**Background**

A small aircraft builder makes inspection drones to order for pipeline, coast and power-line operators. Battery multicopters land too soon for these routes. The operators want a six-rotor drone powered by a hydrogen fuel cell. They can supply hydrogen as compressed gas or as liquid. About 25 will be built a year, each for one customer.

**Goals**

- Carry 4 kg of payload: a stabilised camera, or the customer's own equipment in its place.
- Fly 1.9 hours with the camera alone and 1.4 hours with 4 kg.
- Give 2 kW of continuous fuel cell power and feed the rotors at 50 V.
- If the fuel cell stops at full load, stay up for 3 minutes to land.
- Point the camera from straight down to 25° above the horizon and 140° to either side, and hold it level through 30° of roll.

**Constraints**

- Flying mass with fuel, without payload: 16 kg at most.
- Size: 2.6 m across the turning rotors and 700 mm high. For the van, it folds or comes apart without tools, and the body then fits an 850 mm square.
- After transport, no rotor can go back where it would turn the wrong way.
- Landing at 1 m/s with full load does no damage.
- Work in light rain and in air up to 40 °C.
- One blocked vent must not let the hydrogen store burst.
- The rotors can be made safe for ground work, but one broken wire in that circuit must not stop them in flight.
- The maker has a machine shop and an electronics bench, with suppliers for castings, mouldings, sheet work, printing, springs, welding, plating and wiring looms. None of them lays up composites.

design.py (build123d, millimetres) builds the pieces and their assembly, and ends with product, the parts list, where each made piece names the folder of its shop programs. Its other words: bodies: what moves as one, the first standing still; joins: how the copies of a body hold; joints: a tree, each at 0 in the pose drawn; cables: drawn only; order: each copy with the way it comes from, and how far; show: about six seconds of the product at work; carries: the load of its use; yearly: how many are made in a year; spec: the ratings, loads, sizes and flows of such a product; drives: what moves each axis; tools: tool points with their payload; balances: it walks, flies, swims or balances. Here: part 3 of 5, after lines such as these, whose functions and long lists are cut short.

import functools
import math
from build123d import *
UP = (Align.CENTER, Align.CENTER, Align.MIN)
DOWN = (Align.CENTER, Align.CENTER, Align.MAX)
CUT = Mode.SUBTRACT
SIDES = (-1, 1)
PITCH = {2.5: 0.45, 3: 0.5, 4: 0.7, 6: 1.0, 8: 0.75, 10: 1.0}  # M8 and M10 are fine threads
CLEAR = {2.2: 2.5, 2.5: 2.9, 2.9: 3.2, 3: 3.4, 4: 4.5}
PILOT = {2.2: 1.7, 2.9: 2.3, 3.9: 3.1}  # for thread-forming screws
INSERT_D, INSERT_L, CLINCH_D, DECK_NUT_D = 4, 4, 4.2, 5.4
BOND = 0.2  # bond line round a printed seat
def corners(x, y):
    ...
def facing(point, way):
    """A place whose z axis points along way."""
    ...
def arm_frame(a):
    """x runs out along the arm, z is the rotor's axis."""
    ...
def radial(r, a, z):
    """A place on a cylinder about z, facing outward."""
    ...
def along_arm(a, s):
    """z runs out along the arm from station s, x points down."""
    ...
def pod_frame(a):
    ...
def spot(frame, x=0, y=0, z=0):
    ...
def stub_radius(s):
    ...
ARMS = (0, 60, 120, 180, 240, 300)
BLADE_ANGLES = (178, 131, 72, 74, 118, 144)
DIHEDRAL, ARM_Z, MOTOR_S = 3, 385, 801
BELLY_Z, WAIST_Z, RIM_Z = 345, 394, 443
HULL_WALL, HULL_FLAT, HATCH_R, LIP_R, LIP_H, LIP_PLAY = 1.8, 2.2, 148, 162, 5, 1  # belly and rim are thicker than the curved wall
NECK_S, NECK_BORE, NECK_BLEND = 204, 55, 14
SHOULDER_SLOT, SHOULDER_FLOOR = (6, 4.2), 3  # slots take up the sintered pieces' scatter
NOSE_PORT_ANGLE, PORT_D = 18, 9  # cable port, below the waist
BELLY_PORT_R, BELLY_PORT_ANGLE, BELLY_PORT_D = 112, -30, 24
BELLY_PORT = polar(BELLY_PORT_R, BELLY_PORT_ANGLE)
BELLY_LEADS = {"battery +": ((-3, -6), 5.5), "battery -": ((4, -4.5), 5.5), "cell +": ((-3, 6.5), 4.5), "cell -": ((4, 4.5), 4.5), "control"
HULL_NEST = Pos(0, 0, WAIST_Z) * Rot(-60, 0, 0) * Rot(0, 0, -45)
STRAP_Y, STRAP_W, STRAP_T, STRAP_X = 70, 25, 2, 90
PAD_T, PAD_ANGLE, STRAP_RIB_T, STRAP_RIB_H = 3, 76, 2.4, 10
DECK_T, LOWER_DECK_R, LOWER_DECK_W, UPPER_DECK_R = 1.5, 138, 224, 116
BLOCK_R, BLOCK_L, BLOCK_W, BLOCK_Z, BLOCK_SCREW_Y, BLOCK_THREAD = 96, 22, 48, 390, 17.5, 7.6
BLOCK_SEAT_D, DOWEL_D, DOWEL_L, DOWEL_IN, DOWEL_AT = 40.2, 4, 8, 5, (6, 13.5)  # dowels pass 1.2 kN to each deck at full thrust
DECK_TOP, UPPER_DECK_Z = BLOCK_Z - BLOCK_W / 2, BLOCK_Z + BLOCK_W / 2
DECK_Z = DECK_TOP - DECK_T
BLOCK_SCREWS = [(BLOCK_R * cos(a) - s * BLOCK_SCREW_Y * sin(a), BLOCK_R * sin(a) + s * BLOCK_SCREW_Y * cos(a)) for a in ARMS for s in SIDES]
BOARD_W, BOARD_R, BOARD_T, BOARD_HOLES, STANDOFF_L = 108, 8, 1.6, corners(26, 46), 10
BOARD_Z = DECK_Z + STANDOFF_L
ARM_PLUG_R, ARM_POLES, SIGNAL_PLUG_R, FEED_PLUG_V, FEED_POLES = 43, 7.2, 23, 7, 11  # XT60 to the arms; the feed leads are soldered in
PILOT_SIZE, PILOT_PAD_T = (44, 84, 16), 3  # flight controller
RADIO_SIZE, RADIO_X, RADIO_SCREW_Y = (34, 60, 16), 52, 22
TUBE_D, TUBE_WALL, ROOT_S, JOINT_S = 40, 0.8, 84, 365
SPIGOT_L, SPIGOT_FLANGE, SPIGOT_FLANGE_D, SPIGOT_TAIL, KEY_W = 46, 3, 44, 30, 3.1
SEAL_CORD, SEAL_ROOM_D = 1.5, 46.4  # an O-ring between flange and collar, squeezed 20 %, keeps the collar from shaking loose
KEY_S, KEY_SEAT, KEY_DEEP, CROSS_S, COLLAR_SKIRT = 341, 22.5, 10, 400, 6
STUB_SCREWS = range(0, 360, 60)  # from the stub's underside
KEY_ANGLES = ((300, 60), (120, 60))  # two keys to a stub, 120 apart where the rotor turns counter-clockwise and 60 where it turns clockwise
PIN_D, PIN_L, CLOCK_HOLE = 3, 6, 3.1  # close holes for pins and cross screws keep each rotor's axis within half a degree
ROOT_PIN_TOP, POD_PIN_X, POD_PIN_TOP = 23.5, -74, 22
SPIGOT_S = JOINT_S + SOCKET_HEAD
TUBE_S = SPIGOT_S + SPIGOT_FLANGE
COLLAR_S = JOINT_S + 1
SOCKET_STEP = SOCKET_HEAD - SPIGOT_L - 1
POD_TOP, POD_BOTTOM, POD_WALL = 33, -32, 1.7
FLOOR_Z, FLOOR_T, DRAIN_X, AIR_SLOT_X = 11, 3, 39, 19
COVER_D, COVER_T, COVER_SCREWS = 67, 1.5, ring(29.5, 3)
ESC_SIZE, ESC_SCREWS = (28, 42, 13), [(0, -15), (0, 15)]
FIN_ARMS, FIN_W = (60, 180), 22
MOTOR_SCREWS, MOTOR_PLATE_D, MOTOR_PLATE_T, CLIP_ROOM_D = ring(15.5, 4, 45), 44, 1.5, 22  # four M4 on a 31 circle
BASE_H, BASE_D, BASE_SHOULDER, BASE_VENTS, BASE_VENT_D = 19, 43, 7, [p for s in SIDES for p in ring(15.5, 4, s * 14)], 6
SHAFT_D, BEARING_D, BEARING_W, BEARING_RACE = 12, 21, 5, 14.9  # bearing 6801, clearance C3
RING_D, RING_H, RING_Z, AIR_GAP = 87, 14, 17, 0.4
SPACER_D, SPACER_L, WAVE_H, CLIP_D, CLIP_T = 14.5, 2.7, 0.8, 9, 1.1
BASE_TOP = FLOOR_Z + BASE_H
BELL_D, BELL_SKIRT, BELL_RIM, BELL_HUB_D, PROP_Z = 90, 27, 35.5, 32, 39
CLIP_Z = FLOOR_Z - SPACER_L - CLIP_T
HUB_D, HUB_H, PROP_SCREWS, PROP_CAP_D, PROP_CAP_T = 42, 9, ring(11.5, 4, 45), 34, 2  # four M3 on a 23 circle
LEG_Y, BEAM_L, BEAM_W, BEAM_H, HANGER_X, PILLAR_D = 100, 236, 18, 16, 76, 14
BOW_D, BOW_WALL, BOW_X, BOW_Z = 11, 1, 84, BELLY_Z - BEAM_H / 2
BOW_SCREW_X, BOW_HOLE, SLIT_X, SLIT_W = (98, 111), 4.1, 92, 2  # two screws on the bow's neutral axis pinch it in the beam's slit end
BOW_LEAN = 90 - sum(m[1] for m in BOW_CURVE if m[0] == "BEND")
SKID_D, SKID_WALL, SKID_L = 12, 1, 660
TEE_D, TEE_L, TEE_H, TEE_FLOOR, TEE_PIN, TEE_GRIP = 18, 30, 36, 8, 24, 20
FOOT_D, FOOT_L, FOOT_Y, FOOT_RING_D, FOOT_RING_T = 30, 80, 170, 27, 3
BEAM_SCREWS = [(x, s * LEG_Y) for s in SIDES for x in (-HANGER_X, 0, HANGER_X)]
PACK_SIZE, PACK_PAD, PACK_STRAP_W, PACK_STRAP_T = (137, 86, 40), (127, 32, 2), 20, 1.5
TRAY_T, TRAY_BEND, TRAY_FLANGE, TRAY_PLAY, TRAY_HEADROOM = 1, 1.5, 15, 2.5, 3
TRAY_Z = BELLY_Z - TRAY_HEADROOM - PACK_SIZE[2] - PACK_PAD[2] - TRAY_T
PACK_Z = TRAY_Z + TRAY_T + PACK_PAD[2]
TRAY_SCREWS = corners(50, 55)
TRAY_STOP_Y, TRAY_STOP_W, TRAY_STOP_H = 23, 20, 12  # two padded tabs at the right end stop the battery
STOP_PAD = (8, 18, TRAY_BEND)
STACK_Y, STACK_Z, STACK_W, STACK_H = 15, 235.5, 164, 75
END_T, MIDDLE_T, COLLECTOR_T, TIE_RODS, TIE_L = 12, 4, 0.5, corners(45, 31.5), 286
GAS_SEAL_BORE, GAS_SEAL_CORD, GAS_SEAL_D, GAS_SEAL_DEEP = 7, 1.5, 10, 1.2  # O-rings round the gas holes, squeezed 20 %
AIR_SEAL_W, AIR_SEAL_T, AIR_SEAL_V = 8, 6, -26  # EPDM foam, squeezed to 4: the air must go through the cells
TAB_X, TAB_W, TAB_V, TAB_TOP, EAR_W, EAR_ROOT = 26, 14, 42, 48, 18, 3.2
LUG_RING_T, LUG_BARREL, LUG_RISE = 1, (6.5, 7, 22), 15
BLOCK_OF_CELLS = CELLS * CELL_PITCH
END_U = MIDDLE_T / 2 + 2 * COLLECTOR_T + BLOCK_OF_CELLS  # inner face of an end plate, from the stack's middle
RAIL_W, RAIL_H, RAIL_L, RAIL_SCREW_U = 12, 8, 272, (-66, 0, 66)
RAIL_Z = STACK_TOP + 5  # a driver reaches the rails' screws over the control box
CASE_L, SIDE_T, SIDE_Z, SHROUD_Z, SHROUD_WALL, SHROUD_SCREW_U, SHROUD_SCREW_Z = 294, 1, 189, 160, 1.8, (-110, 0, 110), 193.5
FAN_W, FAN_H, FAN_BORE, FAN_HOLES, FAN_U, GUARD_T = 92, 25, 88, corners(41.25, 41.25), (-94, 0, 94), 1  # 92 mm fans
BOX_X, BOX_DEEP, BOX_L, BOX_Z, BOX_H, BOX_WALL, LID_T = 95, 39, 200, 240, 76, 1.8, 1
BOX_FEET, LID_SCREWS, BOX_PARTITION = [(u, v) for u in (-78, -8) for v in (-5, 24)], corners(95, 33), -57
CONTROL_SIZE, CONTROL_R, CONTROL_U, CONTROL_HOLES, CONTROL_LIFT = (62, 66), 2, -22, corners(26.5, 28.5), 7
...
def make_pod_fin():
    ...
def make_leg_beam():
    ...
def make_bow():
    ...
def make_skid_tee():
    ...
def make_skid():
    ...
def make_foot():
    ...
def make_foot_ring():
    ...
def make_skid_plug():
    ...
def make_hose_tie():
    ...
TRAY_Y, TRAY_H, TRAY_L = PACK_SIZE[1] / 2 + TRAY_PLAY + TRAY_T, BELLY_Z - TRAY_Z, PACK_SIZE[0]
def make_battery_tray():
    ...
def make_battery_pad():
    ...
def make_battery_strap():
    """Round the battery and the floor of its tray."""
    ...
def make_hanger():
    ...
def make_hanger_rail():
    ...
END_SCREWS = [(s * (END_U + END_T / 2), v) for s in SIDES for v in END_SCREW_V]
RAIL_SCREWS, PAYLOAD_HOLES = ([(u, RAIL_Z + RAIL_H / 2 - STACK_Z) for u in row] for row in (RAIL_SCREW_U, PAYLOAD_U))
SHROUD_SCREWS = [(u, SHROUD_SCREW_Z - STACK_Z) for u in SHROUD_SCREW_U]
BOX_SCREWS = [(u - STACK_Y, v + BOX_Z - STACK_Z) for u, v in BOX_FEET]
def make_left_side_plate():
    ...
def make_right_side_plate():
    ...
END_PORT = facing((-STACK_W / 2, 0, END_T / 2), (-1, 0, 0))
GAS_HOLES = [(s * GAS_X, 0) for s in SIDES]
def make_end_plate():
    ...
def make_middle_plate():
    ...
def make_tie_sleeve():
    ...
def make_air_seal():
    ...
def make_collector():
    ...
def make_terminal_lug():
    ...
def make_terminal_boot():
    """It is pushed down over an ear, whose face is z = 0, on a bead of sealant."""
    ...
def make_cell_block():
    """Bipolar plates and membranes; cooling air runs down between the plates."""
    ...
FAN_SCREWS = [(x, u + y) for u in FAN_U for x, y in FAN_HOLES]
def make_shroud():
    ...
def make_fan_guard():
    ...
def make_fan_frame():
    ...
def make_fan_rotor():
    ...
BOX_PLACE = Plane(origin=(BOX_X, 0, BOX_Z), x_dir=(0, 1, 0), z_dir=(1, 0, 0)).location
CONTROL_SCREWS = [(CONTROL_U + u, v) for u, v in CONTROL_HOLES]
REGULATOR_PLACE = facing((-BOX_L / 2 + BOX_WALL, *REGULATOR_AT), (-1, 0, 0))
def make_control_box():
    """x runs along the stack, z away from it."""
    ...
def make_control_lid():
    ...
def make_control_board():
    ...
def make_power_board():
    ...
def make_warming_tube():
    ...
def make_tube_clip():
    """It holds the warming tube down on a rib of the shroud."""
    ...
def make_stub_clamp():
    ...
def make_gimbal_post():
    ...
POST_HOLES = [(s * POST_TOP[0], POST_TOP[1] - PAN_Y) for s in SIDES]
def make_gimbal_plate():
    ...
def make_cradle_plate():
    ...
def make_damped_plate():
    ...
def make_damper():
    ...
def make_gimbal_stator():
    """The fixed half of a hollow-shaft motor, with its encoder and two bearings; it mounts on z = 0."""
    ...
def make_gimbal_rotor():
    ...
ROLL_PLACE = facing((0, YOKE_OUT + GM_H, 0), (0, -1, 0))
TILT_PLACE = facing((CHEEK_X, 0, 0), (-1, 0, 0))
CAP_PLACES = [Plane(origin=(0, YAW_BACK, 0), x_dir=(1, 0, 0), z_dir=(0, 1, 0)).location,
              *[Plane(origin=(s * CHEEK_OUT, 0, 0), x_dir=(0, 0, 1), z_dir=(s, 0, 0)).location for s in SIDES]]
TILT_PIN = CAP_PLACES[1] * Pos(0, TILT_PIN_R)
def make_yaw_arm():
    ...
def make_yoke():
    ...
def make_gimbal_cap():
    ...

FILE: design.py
def ball_section(wall):
    """Half of the ball about the tilt axis, which is the sketch's x."""
    r, band, hub = BALL_R - wall, BALL_BAND - wall, BALL_HUB_X - wall
    rim = math.sqrt(r * r - band * band)
    with BuildSketch() as sketch:
        with BuildLine():
            ThreePointArc((band, rim), (0, r), (-band, rim))
            side = [(band, rim), (band, BALL_HUB_R[0] - wall), (hub, BALL_HUB_R[1] - wall), (hub, 0)]
            Polyline(*side, *[(-x, y) for x, y in side[::-1]])
        make_face()
    return sketch.sketch


HATCH_PLACE = Plane(origin=(0, HATCH_Y, 0), x_dir=(1, 0, 0), z_dir=(0, 1, 0)).location
LENS_PLACE = facing((0, -LENS_Y, 0), (0, -1, 0))
IDLER_PLACE = Plane(origin=(-BALL_HUB_X, 0, 0), x_dir=(0, 0, 1), z_dir=(-1, 0, 0)).location


def tilt_groove(width):
    """The arc in the ball's left hub in which the yoke's pin runs."""
    with BuildSketch(Plane(IDLER_PLACE)) as sketch:
        with BuildLine(mode=Mode.PRIVATE) as path:
            CenterArc((0, 0), TILT_PIN_R, *TILT_GROOVE)
        SlotArc(path.edge(), width)
    return sketch.sketch


def make_ball():
    with BuildPart() as room:
        revolve(ball_section(BALL_WALL), Axis.X)
        # cup of the tilt motor, hub of the idler, seats of lens and hatch
        with Locations(TILT_PLACE):
            Cylinder(GM_D / 2 + 2.5, GM_H + GM_WALL, align=UP, mode=CUT)
        with Locations(IDLER_PLACE):
            Cylinder(IDLER_D / 2 + 3, IDLER_W + 2, align=DOWN, mode=CUT)
        extrude(tilt_groove(PIN_D + 1 + 2 * BALL_WALL), TILT_GROOVE_DEEP + BALL_WALL, dir=(1, 0, 0), mode=CUT)
        with Locations(LENS_PLACE):
            Cylinder(LENS_D / 2 + 3, 7, align=DOWN, mode=CUT)
        with Locations(HATCH_PLACE), Locations((0, 0, -6)):
            Cylinder(BALL_R, 20, align=UP, mode=CUT)
    with BuildPart() as ball:
        revolve(ball_section(0), Axis.X)
        add(room.part, mode=CUT)
        with Locations(TILT_PLACE):
            Cylinder(GM_D / 2 + 0.6, GM_H, align=UP, mode=CUT)
            Cylinder(GM_BORE / 2, GM_H + GM_WALL, align=UP, mode=CUT)
            with Locations(*GM_MOVING):
                Cylinder(CLEAR[2.5] / 2, GM_H + GM_WALL, align=UP, mode=CUT)
        with Locations(IDLER_PLACE):  # the tilt motor's screws go in through this seat; the bearing is bonded in it while its axle lines it up
            Hole(IDLER_D / 2 + BOND, IDLER_W + 2)
        extrude(tilt_groove(PIN_D + 1), TILT_GROOVE_DEEP, dir=(1, 0, 0), mode=CUT)
        with Locations(LENS_PLACE):
            Hole(LENS_D / 2 + 0.3, 3)
            Hole(LENS_OUT[0][0] + BOND, 7)
        with Locations(HATCH_PLACE):
            Cylinder(HATCH_D / 2 + HATCH_PLAY, 20, align=UP, mode=CUT)
            Box(34, 34, 7, align=DOWN, mode=CUT)
            with Locations(*HATCH_SCREWS):
                Hole(PILOT[2.2] / 2, 6)
    return ball.part


def make_ball_hatch():
    with BuildPart() as hatch:
        with Locations((0, 0, -HATCH_Y)):
            Sphere(BALL_R)
        Cylinder(HATCH_D / 2, BALL_R, align=UP, mode=Mode.INTERSECT)
        Box(33.4, 33.4, HATCH_Y - CAMERA_BACK, align=DOWN)
        with Locations(*[(x, y, 1.4) for x, y in HATCH_SCREWS]):
            Hole(CLEAR[2.2] / 2, 2)
            Cylinder(2.4, 10, align=UP, mode=CUT)
        with Locations(*[(x, y, CAMERA_BACK - HATCH_Y + GM_WALL) for x, y in CAMERA_SCREWS]):
            Hole(CLEAR[2.5] / 2, GM_WALL)
            Cylinder(2.7, 20, align=UP, mode=CUT)
    return hatch.part


def make_idler_axle():
    with BuildPart() as axle:
        revolve(half_section(AXLE_OUT, AXLE_IN), Axis.Z)
        with Locations(*GM_FIXED):
            Hole(CLEAR[2.2] / 2)
    return axle.part


def make_lens_ring():
    with BuildPart() as lens:
        revolve(half_section(LENS_OUT, LENS_IN), Axis.Z)
    return lens.part


def make_camera():
    """It mounts on z = 0 and looks toward -z."""
    with BuildPart() as camera:
        Box(31, 31, 46, align=DOWN)
        Cylinder(12, 74, align=DOWN)
        Cylinder(10, 82, align=DOWN)
        with Locations(*CAMERA_SCREWS):
            Cylinder(1.25, 5, align=DOWN, mode=CUT)
    return camera.part


PLUMB = Rot(0, DIHEDRAL, 0)  # upright, in an arm's frame


def mast_clamp_half(side):
    """Half ring with two lugs, above the stub or below it; x runs along the stub."""
    with BuildPart() as half:
        Cylinder(MAST_CLAMP_R, MAST_CLAMP_W, rotation=(0, 90, 0))
        Box(MAST_CLAMP_W - 10, 2 * MAST_LUG_Y + 10, 2 * (CLAMP_GAP + LUG_T))
        split(bisect_by=Plane.XY.offset(side * CLAMP_GAP), keep=Keep.TOP if side > 0 else Keep.BOTTOM)
        with GridLocations(0, 2 * MAST_LUG_Y, 1, 2):
            Hole(CLEAR[3] / 2)
    return half.part


def stub_seat():
    with BuildPart() as seat:
        Cone(stub_radius(MAST_S - 20), stub_radius(MAST_S + 20), 40, rotation=(0, 90, 0))
    return seat.part


def make_mast_clamp():
    with BuildPart() as clamp:
        add(mast_clamp_half(1))
        with Locations(PLUMB * Pos(0, 0, 24)):
            Cylinder(MAST_D / 2, MAST_SOCKET - 24, align=UP)
        with Locations(PLUMB * Pos(0, 0, MAST_FOOT)):
            Cylinder(MAST_SPIGOT_D / 2 + BOND, 20, align=UP, mode=CUT)
            # the cable leaves toward the tail
            Cylinder(MAST_BORE / 2, 6, align=DOWN, mode=CUT)
            with Locations(facing((0, 0, -3.5), (0, -1, 0))):
                Cylinder(2.5, 30, align=UP, mode=CUT)
        add(stub_seat(), mode=CUT)
    return clamp.part

def make_altimeter_clamp():
    with BuildPart() as clamp:
        add(mast_clamp_half(-1))
        with Locations(PLUMB * Pos(0, 0, PUCK_TOP)):
            Cylinder(10, -PUCK_TOP - 24, align=UP)
            Cylinder(PUCK_FLANGE[0] / 2, PUCK_FLANGE[1], align=UP)
            Cylinder(7.5, -PUCK_TOP - MAST_CLAMP_R, align=UP, mode=CUT)
            with Locations(facing((0, 0, 28), (0, -1, 0))):
                Cylinder(2.5, 12, align=UP, mode=CUT)
            with Locations(*[(x, y, 4) for x, y in PUCK_SCREWS]):
                Hole(CLEAR[3] / 2, 4)
                Cylinder(3.2, PUCK_FLANGE[1], align=UP, mode=CUT)
        add(stub_seat(), mode=CUT)
    return clamp.part


def make_mast():
    with BuildPart() as mast:
        revolve(half_section(MAST_OUT, MAST_IN), Axis.Z)
        extrude(tube_section((0, 0, MAST_TOP), (0, 0, 1), MAST_RELIEF_D + 6, 3), MAST_RELIEF, mode=CUT)
    return mast.part


def make_antenna():
    r = ANTENNA_D / 2
    with BuildPart() as antenna:
        with BuildSketch(Plane.XZ):
            with BuildLine():
                Spline((17, 0), (40, 6), (r, ANTENNA_WAIST), (40, ANTENNA_H - 6.5), (0, ANTENNA_H), tangents=((1, 0.2), (-1, 0)))
                Polyline((0, ANTENNA_H), (0, 0), (17, 0))
            make_face()
        revolve(axis=Axis.Z)
        Cylinder(MAST_THREAD / 2, MAST_STUD + 2, align=UP, mode=CUT)
    return antenna.part


def make_altimeter():
    with BuildPart() as puck:
        revolve(half_section([(PUCK_D[1] / 2, -PUCK_H, 1), (PUCK_D[0] / 2, -4), (PUCK_D[0] / 2, 0)]), Axis.Z)
        with Locations(*PUCK_SCREWS):
            Cylinder(1.5, 6, align=DOWN, mode=CUT)
    return puck.part


# ================================================================ Tank


def make_jacket_barrel():
    with BuildPart() as barrel:
        extrude(tube_section((0, 0, 0), (0, 0, 1), JACKET_D, JACKET_T), JACKET_Y[1] - JACKET_Y[0])
    return barrel.part


def make_jacket_dome():
    with BuildPart() as dome:
        revolve(dome_section(JACKET_D, JACKET_DOME, JACKET_DOME_T), Axis.Z)
    return dome.part


def make_vessel_barrel():
    with BuildPart() as barrel:
        extrude(tube_section((0, 0, 0), (0, 0, 1), VESSEL_D, VESSEL_T), VESSEL_Y[1] - VESSEL_Y[0])
    return barrel.part


def make_vessel_dome():
    with BuildPart() as dome:
        revolve(dome_section(VESSEL_D, VESSEL_DOME, VESSEL_DOME_T), Axis.Z)
        with Locations((0, WELL_R)):
            Hole(WELL_D / 2 + 0.05)
    return dome.part


def make_vent_dome():
    with BuildPart() as dome:
        revolve(dome_section(VESSEL_D, VESSEL_DOME, VESSEL_DOME_T), Axis.Z)
        with Locations(*[(s * PICKUP_X, PICKUP_UP) for s in SIDES]):
            Hole(VENT_D / 2 + 0.05)
    return dome.part


def make_front_cap():
    with BuildPart() as cap:
        revolve(half_section(FRONT_CAP_OUT, FRONT_CAP_IN), Axis.Z)
        with Locations((0, FEEDTHROUGH_R), SENSOR_PORT):
            Hole(4)
    return cap.part


def make_rear_cap():
    with BuildPart() as cap:
        revolve(half_section(REAR_CAP_OUT, REAR_CAP_IN), Axis.Z)
        with Locations(VENT_OUT, FILL_OUT):
            Hole(VENT_D / 2 + 0.05)
            with Locations((0, 0, -WELD_LIP_T)):
                Cylinder(WELD_LIP_D / 2, END_CAP_FLOOR, align=DOWN, mode=CUT)
        with Locations(VACUUM_PLUG_AT):
            Hole(4)
    return cap.part


def make_heater_boss():
    with BuildPart() as boss:
        revolve(half_section(HEATER_BOSS_OUT, HEATER_BOSS_IN), Axis.Z)
    return boss.part


def make_support_boss():
    with BuildPart() as boss:
        revolve(half_section(SUPPORT_BOSS_OUT, SUPPORT_BOSS_IN), Axis.Z)
    return boss.part


def make_fill_tube():
    with BuildPart() as tube:
        sweep(tube_section(*FILL_START[:2], VENT_D, VENT_WALL), bent_path(*FILL_START, FILL_MOVES))
    return tube.part


def make_support_tube():  # it only carries the vessel; a hole opens it to the vacuum
    with BuildPart() as tube:
        extrude(tube_section((0, 0, 0), (0, 0, 1), SUPPORT_D, SUPPORT_WALL), SUPPORT_L)
        with Locations(facing((0, 0, SUPPORT_L / 2), (0, -1, 0))):
            Cylinder(SUPPORT_HOLE_D / 2, SUPPORT_D, align=UP, mode=CUT)
    return tube.part


def make_support_spring():  # lets the vessel shrink when cold
    with BuildPart() as spring:
        extrude(tube_section((0, 0, 0), (0, 0, 1), SPRING_D, SPRING_WIRE), SPRING_L)
    return spring.part


STAY_PORTS, STAY_PORT_D = (STAY_L - 20, STAY_L - 34, STAY_L - 48), 6


def make_baffle_tube():  # it drains by the holes in its underside
    with BuildPart() as tube:
        extrude(tube_section((0, 0, 0), (0, 0, 1), STAY_D, STAY_WALL), STAY_L)
        with Locations(*[facing((0, 0, z), (0, 1, 0)) for z in STAY_PORTS]):
            Cylinder(STAY_PORT_D / 2, STAY_D, align=UP, mode=CUT)
    return tube.part


def make_baffle():
    with BuildPart() as baffle:
        with BuildSketch():
            Circle(BAFFLE_D / 2)
            # vapour and both lines pass over it, the last liquid under it
            Rectangle(2 * BAFFLE_D, BAFFLE_H, mode=Mode.INTERSECT)
            Circle(STAY_D / 2 + 0.1, mode=CUT)
            with Locations(*corners(40, 20)):
                Circle(9, mode=CUT)
        extrude(amount=BAFFLE_T)
    return baffle.part


def make_vent_coil():
    with BuildPart() as coil:
        sweep(tube_section(*VENT_START[:2], VENT_D, VENT_WALL), bent_path(*VENT_START, VENT_MOVES))
    return coil.part


def make_inner_foil():
    with BuildPart() as foil:
        extrude(tube_section((0, 0, VESSEL_Y[0]), (0, 0, 1), 2 * HOOP_R - VENT_D, HOOP_R - (VENT_D + VESSEL_D) / 2), VESSEL_Y[1] - VESSEL_Y[0])
    return foil.part


def make_outer_foil():
    inner, (front, rear) = VENT_RUN_R + VENT_D / 2, JACKET_Y
    lining = [(38, front - 30), (58, front - 24), (inner, front - 4), (inner, rear + 8), (70, rear + 20), (60, rear + 28), (38, rear + 34)]
    with BuildPart() as foil:
        revolve(outline([*lining, (38, rear + 36.5), (61.5, rear + 30), (72, rear + 21.5), (inner + FOIL_T, rear + 8), (inner + FOIL_T, front - 5), (59, front - 26.5), (38, front - 32.5)], Plane.XZ), Axis.Z)
    return foil.part


MANIFOLD_END = Pos(0, 0, MANIFOLD_L)
MANIFOLD_SIDES = [facing((s * MANIFOLD_W / 2, 0, MANIFOLD_CROSS), (s, 0, 0)) for s in SIDES]
PORT_CORE = 10 - PITCH[10]


def make_manifold():
    with BuildPart() as manifold:
        Cylinder(MANIFOLD_FOOT_D / 2, MANIFOLD_FOOT, align=UP)
        with Locations(MANIFOLD_END):
            Box(MANIFOLD_W, MANIFOLD_T, MANIFOLD_L - MANIFOLD_FOOT, align=DOWN)
        # the tube's end locates it; the foot stands round the tube's weld bead
        Cylinder(BEAD_ROOM_D / 2, BEAD_ROOM_DEEP, align=UP, mode=CUT)
        Cylinder(GALLERY_D / 2, MANIFOLD_L, align=UP, mode=CUT)
        with Locations(MANIFOLD_END, *MANIFOLD_SIDES):
            add(tapped(10, PORT_THREAD), mode=CUT)
        with Locations(MANIFOLD_END):
            Cylinder(PORT_CORE / 2, MANIFOLD_L - MANIFOLD_CROSS - 2, align=DOWN, mode=CUT)
        with Locations((0, 0, MANIFOLD_CROSS)):
            Cylinder(PORT_CORE / 2, MANIFOLD_W, rotation=(0, 90, 0), mode=CUT)
    return manifold.part


def make_tank_band():
    with BuildPart() as band:
        extrude(tube_section((0, 0, 0), (0, 0, 1), JACKET_D + 2 * BAND_T, BAND_T), BAND_W)
    return band.part


def make_cradle_pad():
    with BuildPart() as pad:
        with BuildSketch(Plane.XZ):
            with Locations(((JACKET_D + PAD_T) / 2, 0)):
                Rectangle(PAD_T, STRAP_W)
        revolve(axis=Axis.Z, revolution_arc=PAD_ANGLE)
    return pad.part


def make_strap():
    with BuildPart() as strap:
        extrude(strap_section(STRAP_T), STRAP_W / 2, both=True)
        with Locations(Pos(0, 0, TANK_Z) * Rot(0, -58, 0) * Pos(0, 0, JACKET_D / 2 + 0.5)):  # buckle
            Box(22, STRAP_W + 4, 3.5, align=UP)
    return strap.part


# ================================================================ Standard parts and bought units


def make_screw(d, length, head_d, head_h, button=False):
    with BuildPart() as screw:
        crown = [(head_d / 2, 0.25 * head_h), (0.42 * head_d, 0.65 * head_h), (0.28 * head_d, head_h)] if button else [(head_d / 2, head_h, 0.1 * d)]
        revolve(half_section([(d / 2, -length, 0.12 * d), (d / 2, 0), (head_d / 2, 0), *crown]), Axis.Z)
        with BuildSketch(Plane.XY.offset(head_h)):
            RegularPolygon(0.2 * head_d, 6, major_radius=False)
        extrude(amount=-0.55 * head_h, mode=CUT)
    return screw.part


def cap_screw(d, length):
    """ISO 4762"""
    return make_screw(d, length, {2.5: 4.5, 3: 5.5, 4: 7}[d], d)


def button_screw(d, length):
    """ISO 7380"""
    return make_screw(d, length, 1.9 * d, 0.55 * d, True)


def tapping_screw(d, length):
    with BuildPart() as screw:
        head, high = 0.95 * d, 0.83 * d
        revolve(half_section([(0.1 * d, -length), (d / 2, 0.8 * d - length), (d / 2, 0), (head, 0), (head, 0.58 * high), (0.65 * head, high)]), Axis.Z)
        with Locations((0, 0, high)), PolarLocations(0, 2, 0, 180):
            Box(d, 0.2 * d, high, mode=CUT)
    return screw.part


def make_nut(d, flats, height, collar=0):
    with BuildPart() as nut:
        with BuildSketch():
            RegularPolygon(flats / 2, 6, major_radius=False)
        extrude(amount=height)
        if collar:
            Cylinder(0.47 * flats, height + collar, align=UP)
        Hole(d / 2)
    return nut.part


def make_bush(d, bore, length, z=0):
    with BuildPart() as bush, Locations((0, 0, z)):
        Cylinder(d / 2, length, align=UP)
        if bore:
            Cylinder(bore / 2, length, align=UP, mode=CUT)
    return bush.part


def make_round(outer, inner=None):
    with BuildPart() as piece:
        revolve(half_section(outer, inner), Axis.Z)
    return piece.part


def make_unit(size, holes=(), radius=3):
    """A cased unit with M3 threads in its underside."""
    with BuildPart() as unit:
        with BuildSketch():
            RectangleRounded(*size[:2], radius)
        extrude(amount=size[2])
        if holes:
            with Locations(*holes):
                Cylinder(1.5, 6, align=UP, mode=CUT)
    return unit.part


def make_gimbal_driver():
    with BuildPart() as driver:
        add(make_unit(DRIVER_SIZE))
        Box(DRIVER_SIZE[0], 30, 5, align=UP, mode=CUT)
        with Locations(*[(x, y, DRIVER_FOOT) for x, y in DRIVER_SCREWS]):
            Hole(CLEAR[3] / 2)
            Box(8, 8, DRIVER_SIZE[2], align=UP, mode=CUT)
    return driver.part


def make_fitting(thread, flats, body_d, length, stud=PORT_THREAD):
    """A valve, sensor or plug with a male thread below z = 0."""
    with BuildPart() as fitting:
        with BuildSketch():
            RegularPolygon(flats / 2, 6, major_radius=False)
        extrude(amount=5)
        Cylinder(body_d / 2, length, align=UP)
        Cylinder(thread / 2, stud, align=DOWN)
    return fitting.part


def make_o_ring(bore, cord):
    with BuildPart() as seal:
        Torus((bore + cord) / 2, cord / 2)
    return seal.part


def make_e_clip():
    with BuildPart() as clip:
        with BuildSketch():
            Circle(9.25)
            Circle(CLIP_D / 2, mode=CUT)
            Polygon((0, -3.8), (10, -4.6), (10, 4.6), (0, 3.8), align=None, mode=CUT)
        extrude(amount=CLIP_T)
    return clip.part


def make_grommet(hole, wall, bores):
    """Each bore is a place and a diameter; one that is tighter than its lead grips it."""
    r = hole / 2
    with BuildPart() as grommet:
        revolve(half_section([(r + 2, -wall - 1.5, 0.6), (r + 2, -wall), (r, -wall), (r, 0), (r + 2, 0), (r + 2, 1.5, 0.6)]), Axis.Z)
        for at, d in bores:
            with Locations(at):
                Hole(d / 2)
    return grommet.part


def make_converter():
    with BuildPart() as converter:
        add(make_unit(CONVERTER_SIZE, CONVERTER_SCREWS))
        with Locations((COOLER_U - CONVERTER_U, 0, CONVERTER_SIZE[2])), GridLocations(3.5, 0, 10, 1):
            Box(2, CONVERTER_SIZE[1], 12, align=DOWN, mode=CUT)
    return converter.part


def make_union(relief=False):
    """A tube ends at z = 0, and a hose leaves toward +z; as a tee it has a relief valve toward -x."""
    with BuildPart() as union:
        with Locations((0, 0, -UNION_IN)):
            Cylinder(5.5, UNION_L, align=UP)
        with BuildSketch(*[Plane.XY.offset(z) for z in (-UNION_IN, UNION_L - 2 * UNION_IN)]):
            RegularPolygon(UNION_FLATS / 2, 6, major_radius=False)
        extrude(amount=UNION_IN)
        if relief:
            with Locations(facing((0, 0, UNION_L / 2 - UNION_IN), (-1, 0, 0))):
                Cylinder(4.5, 14, align=UP)
                with Locations((0, 0, 12)):
                    Cylinder(6, 22, align=UP)
        with Locations((0, 0, -UNION_IN)):
            Cylinder(WARMER_D / 2 - WARMER_WALL, UNION_L, align=UP, mode=CUT)
            Cylinder(WARMER_D / 2, UNION_IN, align=UP, mode=CUT)
    return union.part


def make_coupling():
    """The tank's half: its poppet shuts before the ground station's half lets go."""
    with BuildPart() as coupling:
        add(make_fitting(10, 16, 15, COUPLING_L))
        Cylinder(COUPLING_NOSE_D / 2, COUPLING_L + COUPLING_NOSE, align=UP)
        with Locations((0, 0, COUPLING_L + COUPLING_NOSE)):
            Hole(4, 4)
    return coupling.part


def make_tank_sensor():
    with BuildPart() as sensor:
        with Locations((SENSOR_AT[0] - SENSOR_PORT[0], SENSOR_AT[1] - SENSOR_PORT[1])):
            add(make_unit(SENSOR_SIZE, radius=1.5))
        Cylinder(4, 4.5, align=DOWN)
    return sensor.part


def make_current_sensor():
    """The battery's plus lead runs through it."""
    with BuildPart() as sensor:
        Box(*AMMETER_SIZE)
        Cylinder(3.5, AMMETER_SIZE[1], rotation=(90, 0, 0), mode=CUT)
    return sensor.part


def make_cable_bush():
    r = PORT_D / 2
    return make_round([(r + 0.04, -PLATE_T, 0.3), (r + 0.04, 0), (r + 1.5, 0), (r + 1.5, 1)], [(GM_BORE / 2, -PLATE_T), (GM_BORE / 2, 1, 0.5)])


def make_regulator():
    with BuildPart() as regulator:
        Cylinder(11, 36, align=DOWN)
        Cylinder(5, 7, align=DOWN, mode=CUT)
    return regulator.part


def make_purge_valve():
    with BuildPart() as valve:
        add(make_fitting(6, 8, 8, 10, 7))
        with Locations((0, 0, 8)):
            Cylinder(8, 24, align=UP)
    return valve.part


def make_elbow():
    with BuildPart() as elbow:
        add(make_fitting(6, 9, 8, 12, 7))
        with Locations(Pos(0, 0, 12) * Rot(90, 0, 0)):
            Sphere(5)
            Cylinder(4.6, 15, align=UP)
    return elbow.part


def make_push_button():
    with BuildPart() as button:
        revolve(half_section([(4.75, -14), (4.75, -4), (3.5, -4), (3.5, 3), (2, 3), (2, 8)]), Axis.Z)
        with Locations((0, 0, -14)):
            Box(6, 0.6, 5.1, align=DOWN)
    return button.part


# ================================================================ Where everything stands

FLIP = Rot(180, 0, 0)
PODS = [pod_frame(a) for a in ARMS]
PROPELLERS = [pod * Rot(0, 0, angle) for pod, angle in zip(PODS, BLADE_ANGLES)]
STUB_SEATS = [[along_arm(a, KEY_S) * radial(KEY_SEAT, b, 0) for b in (*keys, *[b for b in STUB_SCREWS if b not in keys])]
              for a, keys in zip(ARMS, 3 * KEY_ANGLES)]  # the two keys come first
BEARING_LEVELS = (FLOOR_Z, BASE_TOP - BEARING_W)
LEGS = [Pos(0, y * LEG_Y, 0) * Rot(0, 0, turn) for turn in (180, 0) for y in SIDES]
TEES = [leg * Pos(SKID_X, 0, SKID_Z) * Rot(0, -BOW_LEAN, 0) for leg in LEGS]
HOSE_TIE = TEES[3] * Pos(0, 0, TEE_H + 2)
SKIDS = [Pos(s * SKID_X, 0, SKID_Z) * Rot(-90, 0, 0) for s in SIDES]
TANK = Pos(0, 0, TANK_Z) * Rot(-90, 0, 0)
TANK_FACE, TANK_TAIL = TANK * Pos(0, 0, FRONT_Y) * FLIP, TANK * Pos(0, 0, REAR_Y)
HEATER_END, FILL_END = TANK * Pos(0, 0, VESSEL_ENDS[0]) * FLIP, TANK * Pos(0, 0, VESSEL_ENDS[1])
STACK = Plane.XZ.location * Pos(0, STACK_Z, -STACK_Y)  # z runs toward the nose
END_PLATES = [STACK * Rot(0, turn, 0) * Pos(0, 0, END_U) for turn in (0, 180)]
MODULES = (-END_U, MIDDLE_T / 2)  # where each module's first collector lies
# the faces that the collectors lie on, plus and minus in turn; z points to the cells
COLLECTORS = [STACK * Pos(0, 0, z + dz) * Rot(0, turn, 0) for z in MODULES for dz, turn in ((0, 0), (2 * COLLECTOR_T + BLOCK_OF_CELLS, 180))]
TERMINALS = [place * Pos(TAB_X, TAB_V) for place in COLLECTORS]
LUGS = [place * Pos(0, 0, COLLECTOR_T) * Rot(0, 0, angle) for place, angle in zip(TERMINALS, (LUG_RISE, 180 - LUG_RISE) * 2)]
EAR_T = (END_T, MIDDLE_T, MIDDLE_T, END_T)
GAS_SEALS = [s * u for s in SIDES for u in (END_U + GAS_SEAL_DEEP / 2, (MIDDLE_T - GAS_SEAL_DEEP) / 2)[::-s]]
LEFT_SIDE = Plane(origin=(-STACK_W / 2 - SIDE_T, STACK_Y, STACK_Z), x_dir=(0, 1, 0), z_dir=(1, 0, 0)).location
RIGHT_SIDE = LEFT_SIDE * Pos(0, 0, STACK_W + SIDE_T)
FANS = [Pos(0, STACK_Y + u, SHROUD_Z - FAN_H) for u in FAN_U]
WARMER = Pos(0, STACK_Y, WARMER_Z)
UNIONS = [WARMER * Pos(s * WARMER_X, WARMER_TIP) * Rot(-90, 0, 0) for s in SIDES]
BOW_SCREWS = [Pos(s * x, y * LEG_Y, BOW_Z) * Rot(90, 0, 0) for s in SIDES for y in SIDES for x in BOW_SCREW_X]
SEALED = Pos(0, 0, SEAL_RING_T)
STACK_PORTS = [place * END_PORT for place in END_PLATES]
VACUUM_PORTS = [TANK_FACE * Pos(0, FEEDTHROUGH_R, 0), TANK_FACE * Pos(*SENSOR_PORT, 0), TANK_TAIL * Pos(*VACUUM_PLUG_AT, 0)]
HEATER_WELL = HEATER_END * Pos(0, -WELL_R, 0)
MANIFOLDS = [TANK_TAIL * Pos(*at, 0) for at in (VENT_OUT, FILL_OUT)]
GAS_PORTS = [manifold * place for manifold in MANIFOLDS for place in (MANIFOLD_END, *MANIFOLD_SIDES)]
VALVE_PORT, VENT_PORT, RELIEF_PORT, FILL_PORT, DISC_PORT, GAUGE_PORT = (place * SEALED for place in GAS_PORTS)
INLET = Plane(origin=spot(STACK_PORTS[0] * SEALED), x_dir=(0, -1, 0), z_dir=(-1, 0, 0)).location
OUTLET = STACK_PORTS[1] * SEALED
GIMBAL = Pos(0, PAN_Y, BALL_Z)
GIMBAL_MOTORS = [Pos(0, PAN_Y, DAMPED_Z) * FLIP, GIMBAL * ROLL_PLACE, GIMBAL * TILT_PLACE]
CLAMPS = [arm_frame(a) * Pos(CLAMP_S + CLAMP_W / 2, 0, 0) for a in CLAMP_ARMS]
MAST_CLAMP = arm_frame(MAST_ARM) * Pos(MAST_S, 0, 0)
MAST = MAST_CLAMP * PLUMB
PILOT_Z = UPPER_DECK_Z + DECK_T + PILOT_PAD_T
MAIN_PLUG, BATTERY_PLUG, PLUG_SIZE = (172, 0, 212), (86, -8, 337), (10, 21, 30)
AMMETER_SIZE, AMMETER_AT = (15, 8, 16), (BATTERY_PLUG[0] - FEED_POLES / 2, -16, BATTERY_PLUG[2])
PACK_LEADS_Y, PACK_LEAD_Z, PACK_LOOPS_R = (25, 35), 322, (27, 18)
FUSE_SIZE, FEED_Z = (12, 12, 24), UPPER_DECK_Z - 10
FUSE = Pos(BLOCK_R - FUSE_SIZE[2] / 2, -(BLOCK_W + FUSE_SIZE[1]) / 2, FEED_Z) * Rot(0, 90, 0)
PAD_PLACES = [*[Pos(0, s * 22, TRAY_Z + TRAY_T) for s in SIDES], *[Pos(0, s * (TRAY_Y - TRAY_T), PACK_Z + PACK_SIZE[2] / 2) * Rot(90 * s, 0, 0) for s in SIDES]]
SENSOR_AT, SENSOR_SIZE, HEATER_PLUG_AT, TIE_MOUNT_AT = (16, -4), (24, 22, 9), (33, -21), (16, -23)


def outer_screws(points):
    return [*[LEFT_SIDE * Pos(u, v, 0) * FLIP for u, v in points], *[RIGHT_SIDE * Pos(u, v, SIDE_T) for u, v in points]]


if __name__ == "__main__":
    stub, block, root_tube, socket, collar = make_stub(), make_root_block(), make_root_tube(), make_arm_socket(), make_collar()
    spigot_ccw, spigot_cw = make_arm_spigot_ccw(), make_arm_spigot_cw()
    arm_tube, pod, cover, motor_plate, base, bell = make_arm_tube(), make_pod(), make_pod_cover(), make_motor_plate(), make_motor_base(), make_motor_bell()
    shaft, spacer, prop_cap, stator, magnets = make_motor_shaft(), make_shaft_spacer(), make_propeller_cap(), make_stator(), make_magnet_ring()
    left_turning, right_turning, jack, plug, fin = make_propeller(1), make_propeller(-1), make_arm_plug(False), make_arm_plug(True), make_pod_fin()
    inner_ring, outer_ring = make_bush(BEARING_RACE, SHAFT_D, BEARING_W), make_bush(BEARING_D, BEARING_RACE + 0.6, BEARING_W)
    clip, joint_seal, esc = make_e_clip(), make_o_ring(SPIGOT_FLANGE_D, SEAL_CORD), make_unit(ESC_SIZE, ESC_SCREWS, 5)
    beam, bow, tee, skid, foot, foot_ring, skid_plug = make_leg_beam(), make_bow(), make_skid_tee(), make_skid(), make_foot(), make_foot_ring(), make_skid_plug()
    hanger, rail, end_plate, air_seal, collector, cells = make_hanger(), make_hanger_rail(), make_end_plate(), make_air_seal(), make_collector(), make_cell_block()
    fan_frame, fan_rotor, tube_clip, clamp, post = make_fan_frame(), make_fan_rotor(), make_tube_clip(), make_stub_clamp(), make_gimbal_post()
    pack_pad, sleeve, button_nut, lid_grommet = make_battery_pad(), make_tie_sleeve(), make_nut(7, 10, 1.8), make_grommet(PORT_D, LID_T, [((0, 0), 3.2)])
    dowel, wave, gas_seal = make_round([(DOWEL_D / 2, 0, 0.4), (DOWEL_D / 2, DOWEL_L, 0.4)]), make_bush(15.8, 12.2, WAVE_H), make_o_ring(GAS_SEAL_BORE, GAS_SEAL_CORD)
    pin, tilt_pin = (make_round([(PIN_D / 2, 0, 0.3), (PIN_D / 2, length, 0.3)]) for length in (PIN_L, TILT_PIN_L))
    lug, boot, manifold, support_boss, support_tube, coupling = make_terminal_lug(), make_terminal_boot(), make_manifold(), make_support_boss(), make_support_tube(), make_coupling()
    dust_cap = make_round([(8, 0), (8, COUPLING_NOSE + 3, 1)], [(COUPLING_NOSE_D / 2, 0), (COUPLING_NOSE_D / 2, COUPLING_NOSE + 1), (0, COUPLING_NOSE + 1)])
    deck_nut = make_round([(DECK_NUT_D / 2, -0.9), (DECK_NUT_D / 2, 0), (3.95, 0), (3.95, 2)], [(2, -0.9), (2, 2)])
    stack_ring, vacuum_ring, port_ring = make_bush(10, 6.2, SEAL_RING_T), make_bush(11.5, 8.2, SEAL_RING_T), make_bush(13.5, 10.2, SEAL_RING_T)

    damper, gimbal_stator, gimbal_rotor, gimbal_cap, cage_post = make_damper(), make_gimbal_stator(), make_gimbal_rotor(), make_gimbal_cap(), make_nut(3, 5.5, CAGE_L)
    jacket_dome, baffle, pad, strap, radio = make_jacket_dome(), make_baffle(), make_cradle_pad(), make_strap(), make_unit(RADIO_SIZE, [(0, s * RADIO_SCREW_Y) for s in SIDES])
    insert, standoff, button, grommet = make_bush(INSERT_D, 3, INSERT_L, -INSERT_L), make_bush(CLINCH_D, 3, STANDOFF_L), make_push_button(), make_grommet(PORT_D, HULL_WALL, [((0, 0), 6.6)])
    clinch = make_round([(CLINCH_D / 2, -0.9), (CLINCH_D / 2, 0), (3.15, 0), (3.15, 1.5)], [(1.5, -0.9), (1.5, 1.5)])
    tie_rod, washer, nut, lock_nut = make_bush(4, 0, TIE_L, -TIE_L), make_bush(9, 4.3, 0.8), make_nut(4, 7, 3.2, 1.8), make_nut(3, 5.5, 2.4, 1.6)
    m25x6, m3x6, m3x8, m3x16 = cap_screw(2.5, 6), button_screw(3, 6), button_screw(3, 8), button_screw(3, 16)
    m3x4, m3x25, m4x8, m4x12, m4x20 = button_screw(3, 4), cap_screw(3, 25), button_screw(4, 8), button_screw(4, 12), button_screw(4, 20)
    m4x25, m4x30, m4x90, m3_washer = cap_screw(4, 25), cap_screw(4, 30), cap_screw(4, 90), make_bush(7, 3.2, 0.5)
    st22, st29, st29x13, st39 = tapping_screw(2.2, 6.5), tapping_screw(2.9, 9.5), tapping_screw(2.9, 13), tapping_screw(3.9, 38)
    assembly = Compound(children=[
        HULL_NEST * make_hull(),  # Hull-1
        Location() * make_saddle(),  # Saddle-1
        *[place * insert for place in HULL_INSERTS],  # Insert
        *[place * Pos(0, 0, 4) * m3x8 for place in LATCHES],  # Saddle screw
        *[place * Pos(0, 0, SHOULDER_FLOOR + 0.5) * m3x8 for place in SHOULDER_SEATS],  # Saddle screw
        *[place * Pos(0, 0, SHOULDER_FLOOR) * m3_washer for place in SHOULDER_SEATS],  # Saddle washer
        *[place * grommet for place in (NOSE_PORT, REAR_PORT)],  # Grommet
        Pos(*BELLY_PORT, BELLY_Z + HULL_FLAT) * Rot(0, 0, BELLY_PORT_ANGLE) * make_grommet(BELLY_PORT_D, HULL_FLAT, [(at, d - 0.3) for at, d in BELLY_LEADS.values()]),  # Belly grommet-1
        *[place * button for place in BUTTONS],  # Button
        *[place * button_nut for place in BUTTONS],  # Button nut
        Pos(0, 0, DECK_Z) * make_lower_deck(),  # Lower deck-1
        Pos(0, 0, UPPER_DECK_Z) * make_upper_deck(),  # Upper deck-1
        *[Rot(0, 0, a) * Pos(BLOCK_R, 0, BLOCK_Z) * block for a in ARMS],  # Root block
        *[Rot(0, 0, a) * Pos(BLOCK_R, 0, BLOCK_Z) * place * Pos(0, 0, -DOWEL_IN) * dowel for place in BLOCK_DOWELS for a in ARMS],  # Dowel
        FUSE * make_unit(FUSE_SIZE, radius=2),  # Feed fuse-1
        *[Pos(x, y, DECK_Z) * FLIP * m4x8 for x, y in BLOCK_SCREWS],  # Deck screw
        *[Pos(x, y, UPPER_DECK_Z + DECK_T) * m4x8 for x, y in BLOCK_SCREWS],  # Deck screw
        *[Pos(x, y, DECK_Z) * standoff for x, y in BOARD_HOLES],  # Standoff
        *[Pos(x, y, DECK_TOP) * deck_nut for x, y in corners(HANGER_X, LEG_Y)],  # Deck nut
        Pos(0, 0, BOARD_Z) * make_power_board(),  # Power board-1
        *[Pos(x, y, BOARD_Z + BOARD_T) * m3x6 for x, y in BOARD_HOLES],  # Board screw
        Pos(0, 0, PILOT_Z - PILOT_PAD_T) * make_unit((*PILOT_SIZE[:2], PILOT_PAD_T)),  # Damping pad-1
        Pos(0, 0, PILOT_Z) * make_unit(PILOT_SIZE),  # Flight controller-1
        Pos(-RADIO_X, 0, UPPER_DECK_Z + DECK_T) * radio,  # Video radio-1
        Pos(RADIO_X, 0, UPPER_DECK_Z + DECK_T) * radio,  # Control radio-1
        *[Pos(x, y, UPPER_DECK_Z) * FLIP * m3x6 for x, y in corners(RADIO_X, RADIO_SCREW_Y)],  # Radio screw
        *[along_arm(a, NECK_S) * stub for a in ARMS],  # Stub
        *[along_arm(a, ROOT_S) * root_tube for a in ARMS],  # Root tube
        *[along_arm(a, JOINT_S) * socket for a in ARMS],  # Arm socket
        *[along_arm(a, JOINT_S + SOCKET_STEP) * jack for a in ARMS],  # Arm jack
        *[place * m3x8 for places in STUB_SEATS for place in places[:2]],  # Key screw
        *[place * m3x6 for places in STUB_SEATS for place in places[2:]],  # Stub screw
        *[arm_frame(a) * Pos(BLOCK_R, 0, ROOT_PIN_TOP - PIN_L) * pin for a in ARMS],  # Arm pin
        *[place * Pos(POD_PIN_X, 0, -POD_PIN_TOP) * pin for place in PODS],  # Arm pin
        *[along_arm(a, SPIGOT_S) * spigot_ccw for a in ARMS[0::2]],  # Arm spigot CCW
        *[along_arm(a, SPIGOT_S) * spigot_cw for a in ARMS[1::2]],  # Arm spigot CW
        *[along_arm(a, SPIGOT_S - SPIGOT_L) * FLIP * plug for a in ARMS],  # Arm plug
        *[along_arm(a, SPIGOT_S + SPIGOT_FLANGE / 2) * joint_seal for a in ARMS],  # Joint seal
        *[along_arm(a, COLLAR_S) * collar for a in ARMS],  # Collar
        *[along_arm(a, TUBE_S) * arm_tube for a in ARMS],  # Arm tube
        *[arm_frame(a) * facing((CROSS_S, s * TUBE_D / 2, 0), (0, s, 0)) * m3x4 for a in ARMS for s in SIDES],  # Cross screw
        *[place * pod for place in PODS],  # Pod
        *[place * Pos(0, 0, POD_BOTTOM - COVER_T) * cover for place in PODS],  # Pod cover
        *[place * Pos(x, y, POD_BOTTOM - COVER_T) * FLIP * st29 for place in PODS for x, y in COVER_SCREWS],  # Cover screw
        *[place * Pos(0, 0, POD_BOTTOM) * esc for place in PODS],  # Speed controller
        *[place * Pos(x, y, POD_BOTTOM - COVER_T) * FLIP * m3x6 for place in PODS for x, y in ESC_SCREWS],  # Controller screw
        *[pod_frame(a) * Pos(0, 0, POD_BOTTOM - COVER_T) * fin for a in FIN_ARMS],  # Blade antenna
        *[place * Pos(0, 0, FLOOR_Z - FLOOR_T - MOTOR_PLATE_T) * motor_plate for place in PODS],  # Motor plate
        *[place * Pos(x, y, FLOOR_Z - FLOOR_T - MOTOR_PLATE_T) * FLIP * m4x12 for place in PODS for x, y in MOTOR_SCREWS],  # Motor screw
        *[place * Pos(0, 0, FLOOR_Z) * base for place in PODS],  # Motor base
        *[place * Pos(0, 0, FLOOR_Z + BASE_SHOULDER) * stator for place in PODS],  # Stator
        *[place * Pos(0, 0, z) * outer_ring for place in PODS for z in BEARING_LEVELS],  # Rotor bearing outer ring
        *[place * Pos(0, 0, z) * inner_ring for place in PODS for z in BEARING_LEVELS],  # Rotor bearing inner ring
        *[place * bell for place in PROPELLERS],  # Motor bell
        *[place * Pos(0, 0, RING_Z) * magnets for place in PROPELLERS],  # Magnet ring
        *[place * shaft for place in PODS],  # Motor shaft
        *[place * Pos(0, 0, z) * spacer for place in PODS for z in (FLOOR_Z - SPACER_L, BASE_TOP)],  # Shaft spacer
        *[place * Pos(0, 0, BASE_TOP + SPACER_L) * wave for place in PODS],  # Wave washer
        *[place * Pos(0, 0, CLIP_Z) * clip for place in PODS],  # Shaft clip
        *[place * Pos(0, 0, PROP_Z) * left_turning for place in PROPELLERS[0::2]],  # Propeller CCW
        *[place * Pos(0, 0, PROP_Z) * right_turning for place in PROPELLERS[1::2]],  # Propeller CW
        *[place * Pos(0, 0, PROP_Z + HUB_H) * prop_cap for place in PROPELLERS],  # Propeller cap
        *[place * Pos(x, y, PROP_Z + HUB_H + PROP_CAP_T) * m3x16 for place in PROPELLERS for x, y in PROP_SCREWS],  # Propeller screw
        *[Rot(0, 0, turn) * Pos(0, -LEG_Y, BOW_Z) * beam for turn in (0, 180)],  # Leg beam
        *[Pos(x, y, DECK_TOP) * m4x30 for x, y in BEAM_SCREWS if not x],  # Beam screw
        *[Pos(x, y, RAIL_Z) * FLIP * m4x90 for x, y in corners(HANGER_X, LEG_Y)],  # Leg screw
        *[place * bow for place in LEGS],  # Bow
        *[place * Pos(0, 0, BEAM_W / 2) * m4x25 for place in BOW_SCREWS],  # Bow screw
        *[place * FLIP * Pos(0, 0, BEAM_W / 2) * nut for place in BOW_SCREWS],  # Bow nut
        *[place * tee for place in TEES],  # Skid tee
        *[facing(spot(place, z=TEE_PIN), (0, -1, 0)) * Pos(0, 0, TEE_GRIP / 2) * m3x25 for place in TEES],  # Tee screw
        *[facing(spot(place, z=TEE_PIN), (0, 1, 0)) * Pos(0, 0, TEE_GRIP / 2) * lock_nut for place in TEES],  # Tee nut
        HOSE_TIE * make_hose_tie(),  # Hose tie-1
        *[place * skid for place in SKIDS],  # Skid
        *[place * Pos(0, 0, s * FOOT_Y) * foot for place in SKIDS for s in SIDES],  # Foot
        *[place * Pos(0, 0, s * FOOT_Y + z) * foot_ring for place in SKIDS for s in SIDES for z in (-FOOT_L / 2 - FOOT_RING_T, FOOT_L / 2)],  # Foot ring
        *[place * turn * Pos(0, 0, SKID_L / 2) * skid_plug for place in SKIDS for turn in (FLIP, Location())],  # Skid plug
        Pos(0, 0, TRAY_Z) * make_battery_tray(),  # Battery tray-1
        Pos(0, 0, PACK_Z) * make_unit(PACK_SIZE),  # Battery-1
        *[place * pack_pad for place in PAD_PLACES],  # Battery pad
        *[Pos(TRAY_L / 2, s * TRAY_STOP_Y, PACK_Z + STOP_PAD[0] / 2 + 0.5) * Rot(0, 90, 0) * make_unit(STOP_PAD, radius=1) for s in SIDES],  # Stop pad
        Pos(0, 0, TRAY_Z) * make_battery_strap(),  # Battery strap-1
        Pos(*BATTERY_PLUG) * Rot(-90, 0, 90) * make_unit(PLUG_SIZE, radius=2),  # Battery plug-1
        Pos(*AMMETER_AT) * make_current_sensor(),  # Current sensor-1
        *[Pos(x, y, BELLY_Z - TRAY_T) * FLIP * m3x6 for x, y in TRAY_SCREWS],  # Tray screw
        *[Pos(x, y, RAIL_Z + RAIL_H) * hanger for x, y in corners(HANGER_X, LEG_Y)],  # Hanger
        *[Pos(s * HANGER_X, STACK_Y, RAIL_Z + RAIL_H / 2) * rail for s in SIDES],  # Hanger rail
        *[place * end_plate for place in END_PLATES],  # End plate
        STACK * Pos(0, 0, -MIDDLE_T / 2) * make_middle_plate(),  # Middle plate-1
        *[STACK * Pos(x, y, z) * gas_seal for z in GAS_SEALS for x, y in GAS_HOLES],  # Gas seal
        *[place * collector for place in COLLECTORS],  # Collector
        *[place * lug for place in LUGS],  # Terminal lug
        *[place * Pos(0, 0, LUG_RING_T) * m4x20 for place in LUGS[::3]],  # End terminal screw
        *[place * Pos(0, 0, LUG_RING_T) * m4x12 for place in LUGS[1:3]],  # Middle terminal screw
        *[place * Pos(0, 0, -ear) * FLIP * nut for place, ear in zip(TERMINALS, EAR_T)],  # Terminal nut
        *[place * boot for place in TERMINALS],  # Terminal boot
        *[STACK * Pos(0, 0, z + COLLECTOR_T) * cells for z in MODULES],  # Cell block
        *[STACK * Pos(x, y, TIE_L / 2) * tie_rod for x, y in TIE_RODS],  # Tie rod
        *[STACK * Pos(x, y, 0) * sleeve for x, y in TIE_RODS],  # Tie sleeve
        *[place * Pos(x, y, END_T) * washer for place in END_PLATES for x, y in TIE_RODS],  # Tie washer
        *[place * Pos(x, y, END_T + 0.8) * nut for place in END_PLATES for x, y in TIE_RODS],  # Tie nut
        LEFT_SIDE * make_left_side_plate(),  # Left side plate-1
        RIGHT_SIDE * make_right_side_plate(),  # Right side plate-1
        *[place * air_seal for place in (LEFT_SIDE * Pos(0, AIR_SEAL_V, SIDE_T), RIGHT_SIDE * Pos(0, AIR_SEAL_V, 0) * FLIP)],  # Air seal
        *[RIGHT_SIDE * Pos(u, v, 0) * FLIP * clinch for u, v in BOX_SCREWS],  # Clinch nut
        *[place * m3x8 for place in outer_screws(END_SCREWS)],  # End screw
        *[place * m3x8 for place in outer_screws(RAIL_SCREWS)],  # Rail screw
        *[place * st29 for place in outer_screws(SHROUD_SCREWS)],  # Shroud screw
        Pos(0, STACK_Y, 0) * make_shroud(),  # Shroud-1
        *[place * fan_frame for place in FANS],  # Fan frame
        *[place * fan_rotor for place in FANS],  # Fan rotor
        FANS[1] * Pos(0, 0, -GUARD_T) * make_fan_guard(),  # Fan guard-1
        *[FANS[1] * Pos(x, y, -GUARD_T) * FLIP * st39 for x, y in FAN_SCREWS],  # Fan screw
        *[place * stack_ring for place in STACK_PORTS],  # Stack port ring
        INLET * make_elbow(),  # Inlet elbow-1
        OUTLET * make_purge_valve(),  # Purge valve-1
        WARMER * make_warming_tube(),  # Warming tube-1
        UNIONS[0] * make_union(),  # Union-1
        UNIONS[1] * make_union(relief=True),  # Relief tee-1
        *[WARMER * Pos(0, u, CLIP_GAP / 2) * tube_clip for u in CLIP_U],  # Tube clip
        *[WARMER * Pos(x, u, CLIP_GAP / 2 + CLIP_H) * st29x13 for u in CLIP_U for x in CLIP_SCREW_X],  # Clip screw
        BOX_PLACE * make_control_box(),  # Control box-1
        *[BOX_PLACE * Pos(u, v, BOX_WALL) * m3x16 for u, v in BOX_FEET],  # Box screw
        BOX_PLACE * Pos(CONVERTER_U, 0, BOX_WALL) * make_converter(),  # Converter-1
        *[BOX_PLACE * Pos(CONVERTER_U + u, v, 0) * FLIP * m3x6 for u, v in CONVERTER_SCREWS],  # Converter screw
        BOX_PLACE * Pos(CONTROL_U, 0, CONTROL_LIFT) * make_control_board(),  # Control board-1
        *[BOX_PLACE * Pos(u, v, CONTROL_LIFT + BOARD_T) * st22 for u, v in CONTROL_SCREWS],  # Control screw
        BOX_PLACE * REGULATOR_PLACE * make_regulator(),  # Regulator-1
        BOX_PLACE * REGULATOR_PLACE * Pos(0, 0, BOX_WALL) * make_fitting(10, 13, 9, 12, 8),  # Regulator fitting-1
        BOX_PLACE * Pos(0, 0, BOX_DEEP) * make_control_lid(),  # Control lid-1
        *[BOX_PLACE * Pos(u, v, BOX_DEEP + LID_T) * lid_grommet for u, v in BOX_PORTS],  # Lid grommet
        *[BOX_PLACE * Pos(u, v, BOX_DEEP + LID_T) * st29 for u, v in LID_SCREWS],  # Lid screw
        Pos(*MAIN_PLUG) * make_unit(PLUG_SIZE, radius=2),  # Main plug-1
        *[along_arm(a, CLAMP_S) * Rot(0, 0, turn) * clamp for a in CLAMP_ARMS for turn in (0, 180)],  # Stub clamp
        *[place * Pos(0, s * LUG_Y, CLAMP_GAP + LUG_T) * m3x16 for place in CLAMPS for s in SIDES],  # Clamp screw
        *[place * Pos(0, s * LUG_Y, -CLAMP_GAP - LUG_T) * FLIP * lock_nut for place, s in zip(CLAMPS, SIDES)],  # Clamp nut
        *[Pos(x, y + PAN_Y, GIMBAL_PLATE_Z + PLATE_T) * Rot(0, 0, a) * post for (x, y), a in zip(POST_HOLES, CLAMP_ARMS)],  # Gimbal post
        Pos(0, PAN_Y, GIMBAL_PLATE_Z) * make_gimbal_plate(),  # Gimbal plate-1
        *[Pos(x, y + PAN_Y, GIMBAL_PLATE_Z) * FLIP * m3x8 for x, y in (*POST_HOLES, (0, TAIL_Y - PAN_Y))],  # Plate screw
        *[Pos(x, y + PAN_Y, CRADLE_Z + PLATE_T) * cage_post for x, y in CAGE_POSTS],  # Cage post
        *[Pos(x, y + PAN_Y, GIMBAL_PLATE_Z + PLATE_T) * m3x8 for x, y in CAGE_POSTS],  # Cage screw
        *[Pos(x, y + PAN_Y, CRADLE_Z) * FLIP * m3x8 for x, y in CAGE_POSTS],  # Cage screw
        Pos(0, PAN_Y, CRADLE_Z) * make_cradle_plate(),  # Cradle plate-1
        *[Pos(x, y + PAN_Y, CRADLE_Z + PLATE_T) * damper for x, y in DAMPERS],  # Damper
        Pos(0, PAN_Y, DAMPED_Z) * make_damped_plate(),  # Damped plate-1
        Pos(0, PAN_Y, DAMPED_Z + PLATE_T) * make_cable_bush(),  # Cable bush-1
        Pos(0, PAN_Y, DAMPED_Z + PLATE_T) * make_gimbal_driver(),  # Gimbal driver-1
        *[Pos(x, y + PAN_Y, DAMPED_Z) * FLIP * clinch for x, y in DRIVER_SCREWS],  # Clinch nut
        Pos(0, PAN_Y + DRIVER_SCREWS[0][1], DAMPED_Z + PLATE_T + DRIVER_FOOT) * m3x16,  # Pan stop screw-1
        Pos(0, PAN_Y + DRIVER_SCREWS[1][1], DAMPED_Z + PLATE_T + DRIVER_FOOT) * m3x8,  # Driver screw-1
        *[place * gimbal_stator for place in GIMBAL_MOTORS],  # Gimbal motor stator
        *[place * gimbal_rotor for place in GIMBAL_MOTORS],  # Gimbal motor rotor
        *[place * Pos(x, y, -wall) * FLIP * m25x6 for place, wall in zip(GIMBAL_MOTORS, (PLATE_T, GM_WALL, GM_WALL)) for x, y in GM_FIXED],  # Stator screw
        *[place * Pos(x, y, GM_H + GM_WALL) * m25x6 for place in GIMBAL_MOTORS for x, y in GM_MOVING],  # Rotor screw
        GIMBAL * make_yaw_arm(),  # Yaw arm-1
        GIMBAL * make_yoke(),  # Yoke-1
        *[GIMBAL * place * gimbal_cap for place in CAP_PLACES],  # Gimbal cap
        *[GIMBAL * place * Pos(x, y, CAP_T - 1.6) * st22 for place in CAP_PLACES for x, y in CAP_SCREWS],  # Cap screw
        GIMBAL * IDLER_PLACE * make_idler_axle(),  # Idler axle-1
        GIMBAL * TILT_PIN * Pos(0, 0, -TILT_PIN_L) * tilt_pin,  # Tilt stop pin-1
        *[GIMBAL * IDLER_PLACE * Pos(x, y, AXLE_SHOULDER + 2) * st22 for x, y in GM_FIXED],  # Axle screw
        GIMBAL * IDLER_PLACE * Pos(0, 0, -IDLER_W) * make_bush(IDLER_RACE, IDLER_BORE, IDLER_W),  # Idler bearing inner ring-1
        GIMBAL * IDLER_PLACE * Pos(0, 0, -IDLER_W) * make_bush(IDLER_D, IDLER_RACE + 0.6, IDLER_W),  # Idler bearing outer ring-1
        GIMBAL * make_ball(),  # Ball-1
        GIMBAL * LENS_PLACE * make_lens_ring(),  # Lens ring-1
        GIMBAL * LENS_PLACE * Pos(0, 0, LENS_IN[1][1]) * make_bush(GLASS_D, 0, GLASS_T),  # Window-1
        GIMBAL * HATCH_PLACE * make_ball_hatch(),  # Ball hatch-1
        *[GIMBAL * HATCH_PLACE * Pos(x, y, 1.4) * st22 for x, y in HATCH_SCREWS],  # Hatch screw
